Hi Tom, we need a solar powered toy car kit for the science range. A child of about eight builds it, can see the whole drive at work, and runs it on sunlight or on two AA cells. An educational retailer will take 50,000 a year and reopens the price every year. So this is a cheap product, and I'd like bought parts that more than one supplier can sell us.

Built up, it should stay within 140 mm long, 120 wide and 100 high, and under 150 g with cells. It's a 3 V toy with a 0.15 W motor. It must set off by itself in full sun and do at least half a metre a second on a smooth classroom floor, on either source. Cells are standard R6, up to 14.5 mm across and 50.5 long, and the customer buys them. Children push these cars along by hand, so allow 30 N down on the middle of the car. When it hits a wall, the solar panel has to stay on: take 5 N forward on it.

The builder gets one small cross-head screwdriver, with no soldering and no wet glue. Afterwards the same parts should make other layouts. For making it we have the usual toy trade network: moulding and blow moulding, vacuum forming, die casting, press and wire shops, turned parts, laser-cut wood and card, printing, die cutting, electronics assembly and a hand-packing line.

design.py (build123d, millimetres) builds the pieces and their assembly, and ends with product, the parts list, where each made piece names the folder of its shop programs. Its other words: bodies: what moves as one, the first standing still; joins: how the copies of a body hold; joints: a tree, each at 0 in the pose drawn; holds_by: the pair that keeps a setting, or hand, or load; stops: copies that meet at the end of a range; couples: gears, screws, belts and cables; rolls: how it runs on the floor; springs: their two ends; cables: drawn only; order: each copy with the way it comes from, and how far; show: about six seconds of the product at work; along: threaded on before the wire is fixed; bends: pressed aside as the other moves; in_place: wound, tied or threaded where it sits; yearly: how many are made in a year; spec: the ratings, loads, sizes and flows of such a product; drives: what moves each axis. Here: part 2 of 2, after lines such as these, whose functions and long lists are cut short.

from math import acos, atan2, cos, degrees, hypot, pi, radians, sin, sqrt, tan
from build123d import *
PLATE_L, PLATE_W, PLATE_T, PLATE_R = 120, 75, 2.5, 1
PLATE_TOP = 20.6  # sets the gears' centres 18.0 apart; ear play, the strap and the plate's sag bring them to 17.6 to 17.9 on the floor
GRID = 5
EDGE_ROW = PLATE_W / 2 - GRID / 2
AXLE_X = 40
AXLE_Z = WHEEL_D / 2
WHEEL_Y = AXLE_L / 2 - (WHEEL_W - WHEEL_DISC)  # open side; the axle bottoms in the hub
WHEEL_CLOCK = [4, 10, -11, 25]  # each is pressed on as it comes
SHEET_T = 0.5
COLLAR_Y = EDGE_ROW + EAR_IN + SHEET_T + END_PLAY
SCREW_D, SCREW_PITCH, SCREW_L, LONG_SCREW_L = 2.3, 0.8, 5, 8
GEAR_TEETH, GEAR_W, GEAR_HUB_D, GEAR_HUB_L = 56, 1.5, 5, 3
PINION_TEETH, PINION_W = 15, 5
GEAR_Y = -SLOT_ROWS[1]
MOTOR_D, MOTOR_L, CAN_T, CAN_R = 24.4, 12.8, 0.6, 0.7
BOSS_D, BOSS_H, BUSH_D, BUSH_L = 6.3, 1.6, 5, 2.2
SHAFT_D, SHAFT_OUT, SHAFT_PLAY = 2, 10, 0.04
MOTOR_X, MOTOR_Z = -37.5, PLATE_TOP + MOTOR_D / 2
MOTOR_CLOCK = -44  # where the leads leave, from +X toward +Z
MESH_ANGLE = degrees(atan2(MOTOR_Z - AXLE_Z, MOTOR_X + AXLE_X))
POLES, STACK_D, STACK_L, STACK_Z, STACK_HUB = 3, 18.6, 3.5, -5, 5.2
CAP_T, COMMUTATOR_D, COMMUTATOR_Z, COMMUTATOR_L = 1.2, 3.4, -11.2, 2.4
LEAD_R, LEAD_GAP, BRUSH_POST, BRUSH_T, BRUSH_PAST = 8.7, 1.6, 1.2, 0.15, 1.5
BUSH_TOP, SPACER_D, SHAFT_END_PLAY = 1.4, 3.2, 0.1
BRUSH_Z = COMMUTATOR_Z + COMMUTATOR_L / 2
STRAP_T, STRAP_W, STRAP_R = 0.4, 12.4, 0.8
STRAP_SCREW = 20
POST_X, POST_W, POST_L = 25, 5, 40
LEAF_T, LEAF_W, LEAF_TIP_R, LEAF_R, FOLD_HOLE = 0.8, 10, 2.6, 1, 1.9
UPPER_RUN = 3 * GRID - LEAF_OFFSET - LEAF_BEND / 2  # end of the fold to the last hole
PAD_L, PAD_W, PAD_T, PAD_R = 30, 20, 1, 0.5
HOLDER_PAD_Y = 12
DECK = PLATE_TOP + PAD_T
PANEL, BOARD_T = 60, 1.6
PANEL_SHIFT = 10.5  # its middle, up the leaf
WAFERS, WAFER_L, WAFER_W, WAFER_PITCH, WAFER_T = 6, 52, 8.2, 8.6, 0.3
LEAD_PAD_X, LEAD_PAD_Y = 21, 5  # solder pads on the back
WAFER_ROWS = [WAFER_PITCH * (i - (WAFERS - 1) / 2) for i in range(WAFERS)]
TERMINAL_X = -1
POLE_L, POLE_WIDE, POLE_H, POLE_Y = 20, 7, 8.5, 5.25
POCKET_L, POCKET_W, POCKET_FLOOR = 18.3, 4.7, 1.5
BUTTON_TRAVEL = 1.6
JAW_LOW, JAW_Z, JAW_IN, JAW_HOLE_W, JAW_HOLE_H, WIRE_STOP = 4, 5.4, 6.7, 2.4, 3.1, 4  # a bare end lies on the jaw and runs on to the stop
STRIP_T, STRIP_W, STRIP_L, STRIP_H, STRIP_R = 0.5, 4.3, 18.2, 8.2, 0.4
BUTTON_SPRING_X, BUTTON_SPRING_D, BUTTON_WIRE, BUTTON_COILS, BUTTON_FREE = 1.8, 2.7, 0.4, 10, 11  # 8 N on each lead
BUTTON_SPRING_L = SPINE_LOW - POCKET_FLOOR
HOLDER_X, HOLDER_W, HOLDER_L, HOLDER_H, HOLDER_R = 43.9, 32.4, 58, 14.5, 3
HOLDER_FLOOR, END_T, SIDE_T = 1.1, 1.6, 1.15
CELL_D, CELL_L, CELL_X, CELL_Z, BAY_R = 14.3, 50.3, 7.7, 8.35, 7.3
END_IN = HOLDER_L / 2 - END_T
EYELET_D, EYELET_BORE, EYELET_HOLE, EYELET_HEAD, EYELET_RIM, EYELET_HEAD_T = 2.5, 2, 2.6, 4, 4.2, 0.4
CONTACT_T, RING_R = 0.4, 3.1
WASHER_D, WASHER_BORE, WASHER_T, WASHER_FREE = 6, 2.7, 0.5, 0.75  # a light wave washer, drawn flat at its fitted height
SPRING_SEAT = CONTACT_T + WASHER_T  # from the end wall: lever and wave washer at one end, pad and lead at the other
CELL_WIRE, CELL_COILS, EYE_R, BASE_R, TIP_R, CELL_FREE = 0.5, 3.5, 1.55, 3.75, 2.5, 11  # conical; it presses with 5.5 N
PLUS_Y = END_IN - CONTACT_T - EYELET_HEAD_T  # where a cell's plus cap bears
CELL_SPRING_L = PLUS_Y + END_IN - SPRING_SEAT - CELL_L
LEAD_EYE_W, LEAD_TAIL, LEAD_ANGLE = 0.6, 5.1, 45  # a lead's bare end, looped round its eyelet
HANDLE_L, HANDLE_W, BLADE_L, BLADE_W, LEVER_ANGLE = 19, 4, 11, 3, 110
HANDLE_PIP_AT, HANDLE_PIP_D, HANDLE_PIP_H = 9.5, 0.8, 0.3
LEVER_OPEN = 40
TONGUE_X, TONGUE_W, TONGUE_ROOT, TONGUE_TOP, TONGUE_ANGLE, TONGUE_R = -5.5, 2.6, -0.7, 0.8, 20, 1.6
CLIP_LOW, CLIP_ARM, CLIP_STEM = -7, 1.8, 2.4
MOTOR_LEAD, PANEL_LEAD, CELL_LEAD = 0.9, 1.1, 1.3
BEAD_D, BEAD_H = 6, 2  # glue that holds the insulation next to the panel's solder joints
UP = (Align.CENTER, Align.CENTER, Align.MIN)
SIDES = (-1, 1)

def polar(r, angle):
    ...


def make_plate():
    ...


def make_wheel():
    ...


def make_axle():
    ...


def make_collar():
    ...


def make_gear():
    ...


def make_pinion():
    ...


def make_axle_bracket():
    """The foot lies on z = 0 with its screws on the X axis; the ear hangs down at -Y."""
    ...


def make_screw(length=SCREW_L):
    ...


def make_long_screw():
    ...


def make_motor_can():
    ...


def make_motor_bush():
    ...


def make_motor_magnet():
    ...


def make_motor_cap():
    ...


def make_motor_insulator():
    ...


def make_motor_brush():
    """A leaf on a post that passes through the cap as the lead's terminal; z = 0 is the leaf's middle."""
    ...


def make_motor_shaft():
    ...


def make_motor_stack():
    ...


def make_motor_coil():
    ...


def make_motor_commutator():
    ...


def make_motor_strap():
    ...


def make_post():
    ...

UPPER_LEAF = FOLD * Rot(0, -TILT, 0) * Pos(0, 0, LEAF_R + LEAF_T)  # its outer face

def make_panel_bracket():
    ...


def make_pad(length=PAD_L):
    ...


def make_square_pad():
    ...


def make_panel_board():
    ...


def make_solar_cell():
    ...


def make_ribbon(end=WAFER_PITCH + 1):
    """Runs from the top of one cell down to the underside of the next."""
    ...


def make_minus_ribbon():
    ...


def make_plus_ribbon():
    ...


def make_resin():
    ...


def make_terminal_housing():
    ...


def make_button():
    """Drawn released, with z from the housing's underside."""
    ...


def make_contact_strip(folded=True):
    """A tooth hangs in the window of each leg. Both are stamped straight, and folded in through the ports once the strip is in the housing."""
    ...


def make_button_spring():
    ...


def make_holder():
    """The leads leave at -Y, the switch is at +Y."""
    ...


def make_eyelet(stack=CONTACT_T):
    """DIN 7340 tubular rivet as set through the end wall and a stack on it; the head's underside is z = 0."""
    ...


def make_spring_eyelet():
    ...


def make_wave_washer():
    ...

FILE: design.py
def make_cell_spring():
    """Drawn squeezed by its cell. The eye lies flat under the eyelet's head; from it the wire runs out to the base coil and up the cone."""
    low, high = CELL_WIRE / 2, CELL_SPRING_L - CELL_WIRE / 2
    runs = [(0.75, EYE_R, EYE_R, low, low), (0.75, EYE_R, BASE_R, low, low), (CELL_COILS, BASE_R, TIP_R, low, high), (0.5, TIP_R, TIP_R, high, high)]  # turns, radii, heights
    stations = [(r0 + (r1 - r0) * i / (12 * turns), z0 + (z1 - z0) * i / (12 * turns)) for turns, r0, r1, z0, z1 in runs for i in range(round(12 * turns))]
    with BuildPart() as spring:
        with BuildLine():
            wire = Spline([(*polar(r, 30 * i), z) for i, (r, z) in enumerate(stations)])
        with BuildSketch(Plane(wire @ 0, z_dir=wire % 0)):
            Circle(CELL_WIRE / 2)
        sweep()
    return spring.part


def make_lead_eye():
    """The bare end of a holder's lead, looped round the eyelet and pressed flat by it; its tail lies along +X."""
    with BuildPart() as eye:
        with BuildSketch():
            Circle(EYELET_HOLE / 2 + LEAD_EYE_W)
            Rectangle(LEAD_TAIL, LEAD_EYE_W, align=(Align.MIN, Align.CENTER))
            Circle(EYELET_HOLE / 2, mode=Mode.SUBTRACT)
        extrude(amount=CONTACT_T)
    return eye.part


def make_glue_bead():
    with BuildPart() as bead:  # over a solder pad of the panel
        Cylinder(BEAD_D / 2, BEAD_H, align=UP)
        fillet(bead.edges().filter_by(GeomType.CIRCLE).sort_by(Axis.Z)[-1], 0.9 * BEAD_H)
        Cylinder(PANEL_LEAD / 2, BEAD_H, align=UP, mode=Mode.SUBTRACT)
    return bead.part


def lever_sketch():
    """The blade lies along +X."""
    with BuildSketch() as lever:
        Circle(RING_R)
        SlotCenterPoint(((BLADE_L - BLADE_W / 2) / 2, 0), (0, 0), BLADE_W)
        SlotCenterPoint(polar((HANDLE_L - HANDLE_W / 2) / 2, LEVER_ANGLE), (0, 0), HANDLE_W)
        fillet([v for v in lever.vertices() if hypot(v.X, v.Y) < RING_R + 0.01], 0.8)
        Circle(EYELET_HOLE / 2, mode=Mode.SUBTRACT)
    return lever.sketch


def make_switch_lever():
    with BuildPart() as lever:
        extrude(lever_sketch(), amount=CONTACT_T)
        for z, mode in ((CONTACT_T, Mode.ADD), (0, Mode.SUBTRACT)):  # embossed pip on the handle
            with Locations((*polar(HANDLE_PIP_AT, LEVER_ANGLE), z)):
                Cone(HANDLE_PIP_D / 2 + HANDLE_PIP_H, HANDLE_PIP_D / 2, HANDLE_PIP_H, align=UP, mode=mode)
    return lever.part


def clip_sketch(top):
    """The clip in the flat, with its tongue up to top."""
    left, stem = TONGUE_X - TONGUE_W / 2, CLIP_STEM / 2
    with BuildSketch() as clip:
        Polygon((left, top), (left, CLIP_LOW), (stem, CLIP_LOW), (stem, 0), (-stem, 0), (-stem, CLIP_LOW + CLIP_ARM), (left + TONGUE_W, CLIP_LOW + CLIP_ARM), (left + TONGUE_W, top), align=None)
        fillet(clip.vertices().filter_by_position(Axis.Y, CLIP_LOW, CLIP_LOW + CLIP_ARM + 0.01), 0.4)
        Circle(RING_R)
        Circle(EYELET_HOLE / 2, mode=Mode.SUBTRACT)
    return clip.sketch


def make_switch_clip():
    """The tongue lies flat on the holder's wall; the blade enters under its flared end and lifts it by its own thickness."""
    with BuildPart() as clip:
        extrude(clip_sketch(TONGUE_ROOT), amount=CONTACT_T, dir=(0, 0, 1))
        root = clip.faces().filter_by(Axis.Y).sort_by_distance((TONGUE_X, TONGUE_ROOT, CONTACT_T / 2))[0]
        revolve(root, Axis((0, TONGUE_ROOT, CONTACT_T + TONGUE_R), (1, 0, 0)), TONGUE_ANGLE)
        tip = clip.faces().filter_by(GeomType.PLANE).sort_by_distance((TONGUE_X, TONGUE_ROOT + 1, CONTACT_T))[0]
        extrude(tip, amount=TONGUE_TOP - TONGUE_ROOT)
    return clip.part


def make_cell():
    with BuildPart() as cell:
        Cylinder(CELL_D / 2, CELL_L - 1.2, align=UP)
        chamfer(cell.edges().filter_by(GeomType.CIRCLE), 0.4)
        Cylinder(2.55, CELL_L, align=UP)
    return cell.part


# Places
TO_NEAR, TO_FAR = Rot(90, 0, 0), Rot(-90, 0, 0)  # a piece's +Z toward -Y, toward +Y
MOTOR = Pos(MOTOR_X, -MOTOR_L / 2, MOTOR_Z) * TO_NEAR * Rot(0, 0, MOTOR_CLOCK)
POST_TOP = Pos(POST_X, 0, PLATE_TOP + POST_L)
PANEL_AT = POST_TOP * UPPER_LEAF * Pos(PANEL_SHIFT, 0, PAD_T)
TERMINAL = Pos(TERMINAL_X, 0, DECK)
HOLDER = Pos(HOLDER_X, 0, DECK)
BRACKETS = [Pos(a * AXLE_X, b * EDGE_ROW, PLATE_TOP) * Rot(0, 0, 90 + 90 * b) for a in SIDES for b in SIDES]
SEATS = [HOLDER * Pos(a * CELL_X, b * END_IN, CELL_Z) * Rot(90 * b, 0, 0) for b in SIDES for a in SIDES]  # near front, near rear, far front, far rear
LEAD_EYES = [SEATS[0] * Rot(0, 0, 90 - LEAD_ANGLE), SEATS[1] * Pos(0, 0, WASHER_T) * Rot(0, 0, 90 + LEAD_ANGLE)]  # plus, minus
SPRING_SEATS = [(TERMINAL_X + a * BUTTON_SPRING_X, b * POLE_Y, DECK + POCKET_FLOOR) for b in SIDES for a in SIDES]

if __name__ == "__main__":
    wheel, axle, collar, bracket, screw = make_wheel(), make_axle(), make_collar(), make_axle_bracket(), make_screw()
    bush, brush, coil, solar_cell, ribbon = make_motor_bush(), make_motor_brush(), make_motor_coil(), make_solar_cell(), make_ribbon()
    pad, button, strip, button_spring = make_pad(), make_button(), make_contact_strip(), make_button_spring()
    eyelet, cell_spring, cell, bead, long_screw = make_eyelet(), make_cell_spring(), make_cell(), make_glue_bead(), make_long_screw()
    spring_eyelet, lead_eye = make_spring_eyelet(), make_lead_eye()
    corners = [(a, b) for a in SIDES for b in SIDES]
    assembly = Compound(children=[
        Pos(0, 0, PLATE_TOP - PLATE_T) * make_plate(),  # Plate-1
        *[place * bracket for place in BRACKETS],  # Axle bracket
        *[place * Pos(s * GRID / 2, 0, SHEET_T) * screw for place in BRACKETS for s in SIDES],  # Screw
        *[Pos(s * AXLE_X, 0, AXLE_Z) * TO_NEAR * axle for s in SIDES],  # Axle
        *[Pos(a * AXLE_X, b * COLLAR_Y, AXLE_Z) * Rot(-90 * b, 0, 0) * collar for a, b in corners],  # Collar
        *[Pos(a * AXLE_X, b * WHEEL_Y, AXLE_Z) * Rot(-90 * b, 0, turn) * wheel for (a, b), turn in zip(corners, WHEEL_CLOCK)],  # Wheel
        Pos(-AXLE_X, GEAR_Y - GEAR_W / 2, AXLE_Z) * TO_FAR * Rot(0, 0, -MESH_ANGLE) * make_gear(),  # Gear-1
        MOTOR * Pos(0, 0, SHAFT_OUT - PINION_W) * Rot(0, 0, MESH_ANGLE - MOTOR_CLOCK) * make_pinion(),  # Pinion-1
        MOTOR * make_motor_can(),  # Motor can-1
        MOTOR * make_motor_magnet(),  # Motor magnet-1
        MOTOR * make_motor_cap(),  # Motor cap-1
        MOTOR * make_motor_insulator(),  # Motor insulator-1
        *[MOTOR * Pos(0, 0, z - BUSH_L) * bush for z in (BUSH_TOP, CAP_T - MOTOR_L)],  # Motor bush
        *[MOTOR * Pos(0, s * LEAD_GAP, BRUSH_Z) * Rot(90 - 90 * s, 0, 0) * brush for s in SIDES],  # Motor brush
        MOTOR * make_motor_shaft(),  # Motor shaft-1
        MOTOR * make_motor_stack(),  # Motor stack-1
        *[MOTOR * Rot(0, 0, 360 * i / POLES) * coil for i in range(POLES)],  # Motor coil
        MOTOR * make_motor_commutator(),  # Motor commutator-1
        Pos(MOTOR_X, 0, PLATE_TOP) * make_motor_strap(),  # Motor strap-1
        *[Pos(MOTOR_X + a * STRAP_SCREW, b * GRID / 2, PLATE_TOP + STRAP_T) * screw for a, b in corners],  # Screw
        Pos(POST_X, 0, PLATE_TOP) * make_post(),  # Post-1
        Pos(POST_X, 0, PLATE_TOP - PLATE_T) * Rot(180, 0, 0) * long_screw,  # Long screw-1
        POST_TOP * make_panel_bracket(),  # Panel bracket-1
        POST_TOP * Pos(0, 0, LEAF_T) * long_screw,  # Long screw-2
        *[Pos(HOLDER_X, s * HOLDER_PAD_Y, PLATE_TOP) * Rot(0, 0, 90) * pad for s in SIDES],  # Pad
        POST_TOP * UPPER_LEAF * Pos(UPPER_RUN - GRID, 0, 0) * pad,  # Pad-3
        Pos(TERMINAL_X, 0, PLATE_TOP) * make_square_pad(),  # Square pad-1
        PANEL_AT * make_panel_board(),  # Panel board-1
        *[PANEL_AT * Pos(0, y, 0) * solar_cell for y in WAFER_ROWS],  # Solar cell
        *[PANEL_AT * Pos(0, y, 0) * ribbon for y in WAFER_ROWS[:-1]],  # Ribbon
        PANEL_AT * make_plus_ribbon(),  # Plus ribbon-1
        PANEL_AT * Pos(0, WAFER_ROWS[-1], 0) * make_minus_ribbon(),  # Minus ribbon-1
        PANEL_AT * make_resin(),  # Resin-1
        *[PANEL_AT * Pos(LEAD_PAD_X, s * LEAD_PAD_Y, 0) * Rot(180, 0, 0) * bead for s in SIDES],  # Glue bead
        TERMINAL * make_terminal_housing(),  # Terminal housing-1
        *[TERMINAL * Pos(0, s * POLE_Y, 0) * strip for s in SIDES],  # Contact strip
        *[Pos(seat) * button_spring for seat in SPRING_SEATS],  # Button spring
        *[TERMINAL * Pos(0, s * POLE_Y, 0) * button for s in SIDES],  # Button
        HOLDER * make_holder(),  # Holder-1
        *[place * lead_eye for place in LEAD_EYES],  # Lead eye
        SEATS[2] * Rot(0, 0, LEVER_OPEN) * make_switch_lever(),  # Switch lever-1
        SEATS[3] * make_switch_clip(),  # Switch clip-1
        SEATS[2] * Pos(0, 0, CONTACT_T) * make_wave_washer(),  # Wave washer-1
        *[seat * Pos(0, 0, CONTACT_T) * eyelet for seat in (SEATS[0], SEATS[3])],  # Eyelet
        *[seat * Pos(0, 0, SPRING_SEAT) * cell_spring for seat in SEATS[1:3]],  # Cell spring
        *[seat * Pos(0, 0, SPRING_SEAT + CELL_WIRE) * spring_eyelet for seat in SEATS[1:3]],  # Spring eyelet
        *[HOLDER * Pos(s * CELL_X, s * (PLUS_Y - CELL_L), CELL_Z) * Rot(-90 * s, 0, 0) * cell for s in SIDES],  # Cell
    ])


def copies(name, *numbers):
    return [f"{name}-{n}" for n in numbers]


def made(name, material, finish, **more):
    return {name: {"folder": name.lower().replace(" ", "_"), "material": material, "finish": finish, **more}}


def bought(name, unit, material, finish, grams, **more):
    return {name: {"bought": unit, "material": material, "finish": finish, "grams": grams, **more}}


def tapping(length):
    return [{"male": True, "d": SCREW_D, "pitch": -SCREW_PITCH, "from": [0, 0, 0], "to": [0, 0, -length]}]


def point(place, *at):
    return list((place * Pos(*at)).position)


def lead(d, colour, start, start_way, between, end, end_way):
    through = [["frame", start, start_way], *[["frame", list(p)] for p in between], ["frame", end, end_way]]
    return {"d": d, "finish": colour, "through": through}


def port(end, side, offset=0):
    """Where a lead meets the contact strip: end -1 is the front, side -1 the near (minus) pole."""
    return [TERMINAL_X + end * STRIP_L / 2, side * POLE_Y + offset, DECK + JAW_Z + 0.3]


def holder_lead(colour, side, between, end):
    """From the tail of its eye along the end wall and out through the notch: side -1 is the plus lead."""
    eye = LEAD_EYES[side > 0]
    start = point(eye, LEAD_TAIL, 0, CONTACT_T / 2 + WASHER_T * (side < 0))
    inside = [point(HOLDER, side * x, y - END_IN, z) for x, y, z in ((2.4, 1, 3), (1.1, 0, 1.9), (0.9, -END_T, 1.6))]
    return lead(CELL_LEAD, colour, start, list(Plane(eye).x_dir), [*inside, *between], end, [-1, 0, 0])


MOTOR_UNIT = "brushed DC solar motor type 300, 0.5-3 V, 0.15 W, 1760 rpm at 2 V"
RIBBON = {"bought": "tinned copper tabbing ribbon 1.8 x 0.1", "material": "copper", "finish": "tin"}
RED, BLACK = "#b3202c plastic", "black plastic"
PANEL_UP = list(Plane(PANEL_AT).z_dir)
PANEL_DOWN = [-v for v in PANEL_UP]
MOTOR_FIXED = ["Motor can-1", "Motor magnet-1", "Motor cap-1", "Motor insulator-1", *copies("Motor bush", 1, 2), *copies("Motor brush", 1, 2)]
MOTOR_ROTOR = ["Motor shaft-1", "Motor stack-1", *copies("Motor coil", 1, 2, 3), "Motor commutator-1"]
STRING = ["Plus ribbon-1", *[f"{name}-{n}" for n in range(1, WAFERS + 1) for name in ("Solar cell", "Ribbon")][:-1], "Minus ribbon-1"]
ABOVE, BELOW, NEAR, FAR = [0, 0, 1], [0, 0, -1], [0, -1, 0], [0, 1, 0]

product = {
    "name": "Solar and battery toy car kit",
    "yearly": 50000,
    "pieces": {
        **made("Plate", "ABS", "#62ee48 plastic"),
        **made("Axle bracket", "steel DC01", "nickel"),
        **made("Axle", "cold-heading steel C10C", "nickel"),
        **made("Collar", "HDPE", "#e8940c plastic"),
        **made("Wheel", "PP", "#16191f plastic"),
        **made("Gear", "acetal (POM)", "#e8940c plastic"),
        **made("Pinion", "acetal (POM)", "white plastic"),
        **made("Motor strap", "steel DC01", "nickel", flexible=True),
        **made("Post", "PP", "#e6eeee plastic"),
        **made("Panel bracket", "steel DC01", "nickel"),
        **made("Pad", "foam", "white foam"),  # both pads are foam tape, sticky on each face
        **made("Square pad", "foam", "white foam"),
        **made("Panel board", "FR4", "black plastic"),
        **made("Terminal housing", "PA6", "#e6eeee plastic"),
        **made("Button", "PA6", "#e6eeee plastic"),
        **made("Contact strip", "brass C260", "tin", set=True),
        **made("Button spring", "spring steel", "steel"),  # music wire
        **made("Holder", "ABS", "#16191f plastic"),
        **made("Switch lever", "stainless spring steel 301", "nickel"),
        **made("Switch clip", "phosphor bronze", "nickel", flexible=True),  # spring temper; it presses the blade with about 2.5 N
        **bought("Screw", "cross pan-head tapping screw, blunt end, PB2.3 x 5", "steel", "nickel", 0.2, threads=tapping(SCREW_L)),
        **bought("Long screw", "cross pan-head tapping screw, blunt end, PB2.3 x 8", "steel", "nickel", 0.28, threads=tapping(LONG_SCREW_L)),
        **bought("Eyelet", "tubular rivet (eyelet) DIN 7340 A2.5 x 0.25 x 3", "brass", "brass", 0.1, set=True),
        **bought("Spring eyelet", "tubular rivet (eyelet) DIN 7340 A2.5 x 0.25 x 4", "brass", "brass", 0.1, set=True),
        **bought("Wave washer", f"light wave spring washer {WASHER_BORE} x {WASHER_D} x 0.2, free height {WASHER_FREE}, 25 N at {WASHER_T}", "stainless spring steel 301", "stainless steel", 0.04, flexible=True),
        **bought("Cell spring", f"conical AA contact spring with rivet eye, wire {CELL_WIRE}, free length {CELL_FREE}", "spring steel", "nickel", 0.15, flexible=True),
        **bought("Lead eye", "stripped and tinned end of 26 AWG hook-up wire", "copper", "tin", 0.02),
        **bought("Motor can", MOTOR_UNIT, "steel", "zinc steel", 6.5),
        **bought("Motor magnet", MOTOR_UNIT, "ferrite", "dark grey plastic", 3.8),
        **bought("Motor cap", MOTOR_UNIT, "steel", "zinc steel", 2.4),
        **bought("Motor insulator", MOTOR_UNIT, "PA6", "white plastic", 0.02),
        **bought("Motor bush", MOTOR_UNIT, "sintered bronze", "bronze", 0.25),
        **bought("Motor brush", MOTOR_UNIT, "phosphor bronze", "bronze", 0.1),
        **bought("Motor shaft", MOTOR_UNIT, "stainless steel 420", "steel", 0.7),
        **bought("Motor stack", MOTOR_UNIT, "electrical steel M400-50A", "blackened steel", 3.1),
        **bought("Motor coil", MOTOR_UNIT, "copper", "copper", 0.9),
        **bought("Motor commutator", MOTOR_UNIT, "copper", "copper", 0.1),
        **bought("Solar cell", "polysilicon solar cell strip 52 x 8.2, 0.5 V 110 mA", "silicon", "#081c48 plastic", 0.3),
        **{name: RIBBON for name in ("Ribbon", "Plus ribbon", "Minus ribbon")},
        **bought("Resin", "clear two-part epoxy potting resin", "resin", "#223250 clear", 4.5),
        **bought("Glue bead", "black two-part epoxy potting resin", "resin", BLACK, 0.04),
        "Cell": {"bought": "CELL AA", "finish": "#c8324b paint", "grams": 15},  # zinc-carbon R6; the kit comes without them
    },
    "bodies": {
        "frame": ["Plate-1"],
        "front axle": ["Axle-1", "Gear-1", *copies("Collar", 1, 2), *copies("Wheel", 1, 2)],
        "rear axle": ["Axle-2", *copies("Collar", 3, 4), *copies("Wheel", 3, 4)],
        "rotor": [*MOTOR_ROTOR, "Pinion-1"],
        "lever": ["Switch lever-1"],
        "minus button": ["Button-1"],
        "plus button": ["Button-2"],
    },

    "joins": [
        ["Gear-1", "Axle-1", "press"],
        ["Pinion-1", "Motor shaft-1", "press"],
        *[[f"{name}-{n}", f"Axle-{(n + 1) // 2}", "press"] for name in ("Collar", "Wheel") for n in range(1, 5)],
        *[[f"Pad-{n}", other, "glue"] for n in (1, 2) for other in ("Plate-1", "Holder-1")],
        *[["Pad-3", other, "glue"] for other in ("Panel bracket-1", "Panel board-1")],
        *[["Square pad-1", other, "glue"] for other in ("Plate-1", "Terminal housing-1")],
        *[[name, "Panel board-1", "solder"] for name in ("Plus ribbon-1", "Minus ribbon-1")],
        *[[a, b, "solder"] for a, b in zip(STRING, STRING[1:])],
        *[[name, "Panel board-1", "glue"] for name in ("Resin-1", *copies("Glue bead", 1, 2))],
        *[[f"{name}-{n}", "Holder-1", "stake"] for name in ("Eyelet", "Spring eyelet") for n in (1, 2)],
        *[[f"Spring eyelet-{n}", f"Cell spring-{n}", "stake"] for n in (1, 2)],
        ["Eyelet-1", "Lead eye-1", "stake"],
        ["Spring eyelet-1", "Lead eye-2", "stake"],
        ["Eyelet-2", "Switch clip-1", "stake"],
        *[[f"Contact strip-{n}", "Terminal housing-1", "press"] for n in (1, 2)],
        *[[f"Cell-{n}", "Holder-1", "snap"] for n in (1, 2)],
        *[[f"Button-{n}", "Terminal housing-1", "snap"] for n in (1, 2)],
    ],
    "joints": [
        {"name": "motor", "type": "hinge", "on": "frame", "moves": "rotor", "at": [MOTOR_X, 0, MOTOR_Z], "axis": FAR},
        {"name": "front axle", "type": "hinge", "on": "frame", "moves": "front axle", "at": [-AXLE_X, 0, AXLE_Z], "axis": FAR},
        {"name": "rear axle", "type": "hinge", "on": "frame", "moves": "rear axle", "at": [AXLE_X, 0, AXLE_Z], "axis": FAR},
        {"name": "switch", "type": "hinge", "on": "frame", "moves": "lever", "at": point(SEATS[2], 0, 0, CONTACT_T / 2), "axis": FAR,
         "range": [LEVER_ANGLE + LEVER_OPEN - 180, LEVER_OPEN], "holds_by": ["Wave washer-1", "Switch lever-1"]},  # about 1.5 N at the handle, with or without cells, and 2.3 N out of the clip
        *[{"name": name, "type": "slide", "on": "frame", "moves": name, "at": point(TERMINAL, 0, s * POLE_Y, POLE_H), "axis": BELOW, "range": [0, BUTTON_TRAVEL]}
          for name, s in (("minus button", -1), ("plus button", 1))],
    ],
    "stops": [
        {"joint": "switch", "at": LEVER_OPEN, "between": ["Switch lever-1", "Holder-1"]},
        {"joint": "switch", "at": LEVER_ANGLE + LEVER_OPEN - 180, "between": ["Switch lever-1", "Holder-1"]},
        # An empty button's jaws bear on the strip's teeth; with leads in, it stands about 0.5 lower
        *[{"joint": name, "at": at, "between": [f"Button-{n}", other]} for n, name in ((1, "minus button"), (2, "plus button"))
          for at, other in ((0, f"Contact strip-{n}"), (BUTTON_TRAVEL, "Terminal housing-1"))],
    ],
    "bends": [["Switch clip-1", "Switch lever-1"]],
    "springs": [{"copy": f"Button spring-{i + 1}", "from": ["frame", [x, y, z]], "to": ["minus button" if y < 0 else "plus button", [x, y, z + BUTTON_SPRING_L]]}
                for i, (x, y, z) in enumerate(SPRING_SEATS)],
    "couples": [{"follows": "front axle", "drive": "motor", "ratio": -PINION_TEETH / GEAR_TEETH, "between": ["Gear-1", "Pinion-1"]}],
    # The motor's figures are for 2 V: 0.12 N of pull against 0.03 N of drag, at 0.74 m/s. Cells or full sun give about 1.2 m/s.
    "drives": [{"joint": "motor", "by": ["Motor can-1", "Motor shaft-1"], "rated": 0.00053, "peak": 0.00105, "speed": 1760 * 6, "brake": False}],
    "rolls": {"along": [-1, 0, 0], "driven_by": "front axle", "wheels": [["front axle", "Wheel-1"], ["front axle", "Wheel-2"], ["rear axle", "Wheel-3"], ["rear axle", "Wheel-4"]]},
    # One 3 V rail, joined in the terminal: plus in the far pole, minus in the near one.
    #   Panel: 3 V, 110 mA in full sun, by its 28 AWG pair from the pads on its back; shade stops it.
    #   Cells: 2 x 1.5 V in series through the knife switch, by a 26 AWG pair that is riveted under the eyelets; the switch cuts them.
    #   Motor: 52 mA working, about 0.23 A stalled at 3 V, by its 30 AWG pair. It has no driver, brake or encoder.
    # Each lead is drawn to the strip's face; its bare end runs on 5, between tooth and jaw to the stop, the panel's twisted with the cells'
    "cables": [
        lead(MOTOR_LEAD, RED, point(MOTOR, LEAD_R, LEAD_GAP, -MOTOR_L), FAR,
             [(-32, 11.5, 27), (-42.5, 15.8, 26.4), (-48, 22.4, 26.2), (-50.3, 27.5, 27.2), (-49.5, 31.4, 29.3), (-45.8, 31.8, 31.5), (-40.8, 29.7, 33), (-32.8, 26.9, 35), (-27.6, 24.2, 35),
              (-24.6, 19.7, 34), (-22.3, 14, 31.8), (-18.5, 7.5, 28.6), (-14.1, 5.3, 27.6)], port(-1, 1), [1, 0, 0]),
        lead(MOTOR_LEAD, BLACK, point(MOTOR, LEAD_R, -LEAD_GAP, -MOTOR_L), FAR,
             [(-34, 11.5, 25), (-42.5, 16, 25), (-47.6, 22.8, 25), (-49.8, 27.9, 25.8), (-49, 32.4, 27.3), (-44.9, 34.2, 28.5), (-40, 32.5, 29), (-35.3, 29, 29), (-27.9, 25.2, 29), (-22.8, 21, 29),
              (-21, 12, 27.5), (-19.6, 2, 27.3), (-15.6, -3.6, 27.5)], port(-1, -1), [1, 0, 0]),
        holder_lead(RED, -1, [(41.4, -31.6, 23.9), (37, -33.4, 24.6), (32, -33.2, 26), (25.6, -29.8, 30.4), (23, -21, 36), (21.5, -13.5, 42.5), (20, -5, 46), (19.5, 3, 43), (18.3, 6, 35.5), (14, 6, 28.7)], port(1, 1, 0.7)),
        holder_lead(BLACK, 1, [(44.1, -32, 24.4), (39.8, -34.4, 26.2), (31.5, -31.7, 28.4), (25.6, -28.1, 28.1), (24.1, -19, 33), (22.4, -12, 39), (20, -6.5, 42.5), (17.6, -1.5, 40), (16.6, -1.5, 34), (13.2, -4.2, 28.5)], port(1, -1, 0.7)),
        lead(PANEL_LEAD, RED, point(PANEL_AT, LEAD_PAD_X, -LEAD_PAD_Y, 0), PANEL_DOWN,
             [point(PANEL_AT, LEAD_PAD_X - 0.1, -LEAD_PAD_Y, -BEAD_H), (37.4, -5.6, 76), (35, -7.2, 69), (26, -11, 58), (16, -16, 48), (16.5, -22.5, 40.5), (20, -29.1, 35), (19.1, -34.8, 28), (12, -35.2, 24.2), (7, -26, 23), (11, -12, 23), (15.5, -3, 23.5), (16, 2.5, 25.8), (12.3, 4.5, 27.4)], port(1, 1, -0.7), [-1, 0, 0]),
        lead(PANEL_LEAD, BLACK, point(PANEL_AT, LEAD_PAD_X, LEAD_PAD_Y, 0), PANEL_DOWN,
             [point(PANEL_AT, LEAD_PAD_X - 0.1, LEAD_PAD_Y, -BEAD_H), (37.5, 4, 75.5), (35, 0, 68), (27, -7, 60), (12, -9, 51), (4.5, -12.5, 44.5), (2.4, -17.5, 41), (0.3, -28, 36), (1.2, -34.6, 30), (5.8, -31.5, 25.3), (11.5, -19, 26.3), (14.8, -11, 27.5), (12.3, -6.7, 27.6)], port(1, -1, -0.7), [-1, 0, 0]),
    ],
    "order": [
        {"group": "panel", "steps": [
            {"put": ["Panel board-1"]},
            *[{"put": [name], "from": PANEL_UP, "travel": 10} for name in STRING],
            {"put": ["Resin-1"], "in_place": "poured"},
            {"put": copies("Glue bead", 1, 2), "in_place": "poured"}]},
        {"group": "terminal", "steps": [
            {"put": ["Terminal housing-1"]},
            {"put": copies("Button spring", 1, 2, 3, 4), "from": ABOVE, "travel": 12},
            {"put": copies("Button", 1, 2), "from": ABOVE, "travel": 12},
            {"put": copies("Contact strip", 1, 2), "from": BELOW, "travel": 12}]},  # the teeth are folded in with the buttons held down
        {"group": "holder", "steps": [
            {"put": ["Holder-1"]},
            {"put": ["Switch lever-1", "Switch clip-1"], "from": ABOVE, "travel": 20},
            {"put": copies("Lead eye", 1, 2), "path": [[0, 8, 0], [0, 0, 20]]},
            {"put": ["Wave washer-1"], "path": [[0, -8, 0], [0, 0, 20]]},
            {"put": ["Cell spring-1"], "path": [[0, 8, 0], [0, 0, 20]]},
            {"put": ["Cell spring-2"], "path": [[0, -8, 0], [0, 0, 20]]},
            {"put": ["Eyelet-1", "Spring eyelet-1"], "path": [[0, 16, 0], [0, 0, 20]]},
            {"put": ["Eyelet-2", "Spring eyelet-2"], "path": [[0, -16, 0], [0, 0, 20]]}]},
        {"group": "driven axle", "steps": [  # pressed together on the table, where the hub is backed all round
            {"put": ["Axle-1"]},
            {"put": ["Gear-1"], "from": NEAR, "travel": 45}]},
        {"group": "motor", "steps": [
            {"put": [*MOTOR_FIXED, *MOTOR_ROTOR]},
            {"put": ["Pinion-1"], "from": NEAR, "travel": 10}]},
        {"put": ["Plate-1"]},
        {"put": ["@driven axle"], "from": BELOW, "travel": 20},  # the gear rises through its slot, and a bracket slides on from each end
        {"put": ["Axle bracket-1"], "from": NEAR, "travel": 20},
        {"put": ["Axle bracket-2"], "from": FAR, "travel": 20},
        {"put": copies("Axle bracket", 3, 4), "from": ABOVE, "travel": 15},
        {"put": copies("Screw", *range(1, 9)), "from": ABOVE, "travel": 10},
        {"put": ["Axle-2"], "from": NEAR, "travel": 95},
        {"put": copies("Collar", 1, 3), "from": NEAR, "travel": 15},
        {"put": copies("Collar", 2, 4), "from": FAR, "travel": 15},
        {"put": copies("Wheel", 1, 3), "from": NEAR, "travel": 15},
        {"put": copies("Wheel", 2, 4), "from": FAR, "travel": 15},
        {"put": ["Post-1"], "from": ABOVE, "travel": 10},
        {"put": ["Long screw-1"], "from": BELOW, "travel": 20},
        {"put": ["Panel bracket-1"], "from": ABOVE, "travel": 10},
        {"put": ["Long screw-2"], "from": ABOVE, "travel": 25},
        {"put": ["@motor"], "from": [cos(radians(MESH_ANGLE)), 0, sin(radians(MESH_ANGLE))], "travel": 20},
        {"put": ["Motor strap-1"], "from": ABOVE, "travel": 30},
        {"put": copies("Screw", 9, 10, 11, 12), "from": ABOVE, "travel": 30},
        {"put": ["Square pad-1", *copies("Pad", 1, 2)], "from": ABOVE, "travel": 15},
        {"put": ["@terminal"], "from": ABOVE, "travel": 20},
        {"put": ["@holder"], "from": ABOVE, "travel": 20},
        {"put": copies("Cell", 1, 2), "from": ABOVE, "travel": 25},  # each is tipped in, its minus end first against the spring
        {"put": ["Pad-3"], "from": PANEL_UP, "travel": 10},
        {"put": ["@panel"], "from": PANEL_UP, "travel": 20},  # then the leads go into the terminal; they were soldered on before their glue was poured
    ],
    "show": [
        {"move": {"minus button": BUTTON_TRAVEL, "plus button": BUTTON_TRAVEL}, "seconds": 0.5},
        {"move": {"minus button": 0, "plus button": 0}, "seconds": 0.5},
        {"move": {"switch": LEVER_OPEN}, "seconds": 0.7},
        {"move": {"motor": 2 * 360 * GEAR_TEETH / PINION_TEETH}, "seconds": 3.6, "steady": True},
        {"move": {"switch": 0}, "seconds": 0.7},
    ],
    "spec": {
        "size": [PLATE_L, 103, None],
        "grams": 122,
        "volts": 3,
        "watts": 0.15,
        "loads": [
            {"on": "Plate-1", "newtons": 30, "way": BELOW, "at": [0, 0, PLATE_TOP]},
            {"on": "Resin-1", "newtons": 5, "way": [-1, 0, 0], "at": point(PANEL_AT, 0, 0, BOARD_T)},  # the panel's own mass, when the car runs into a wall
        ],
    },
}
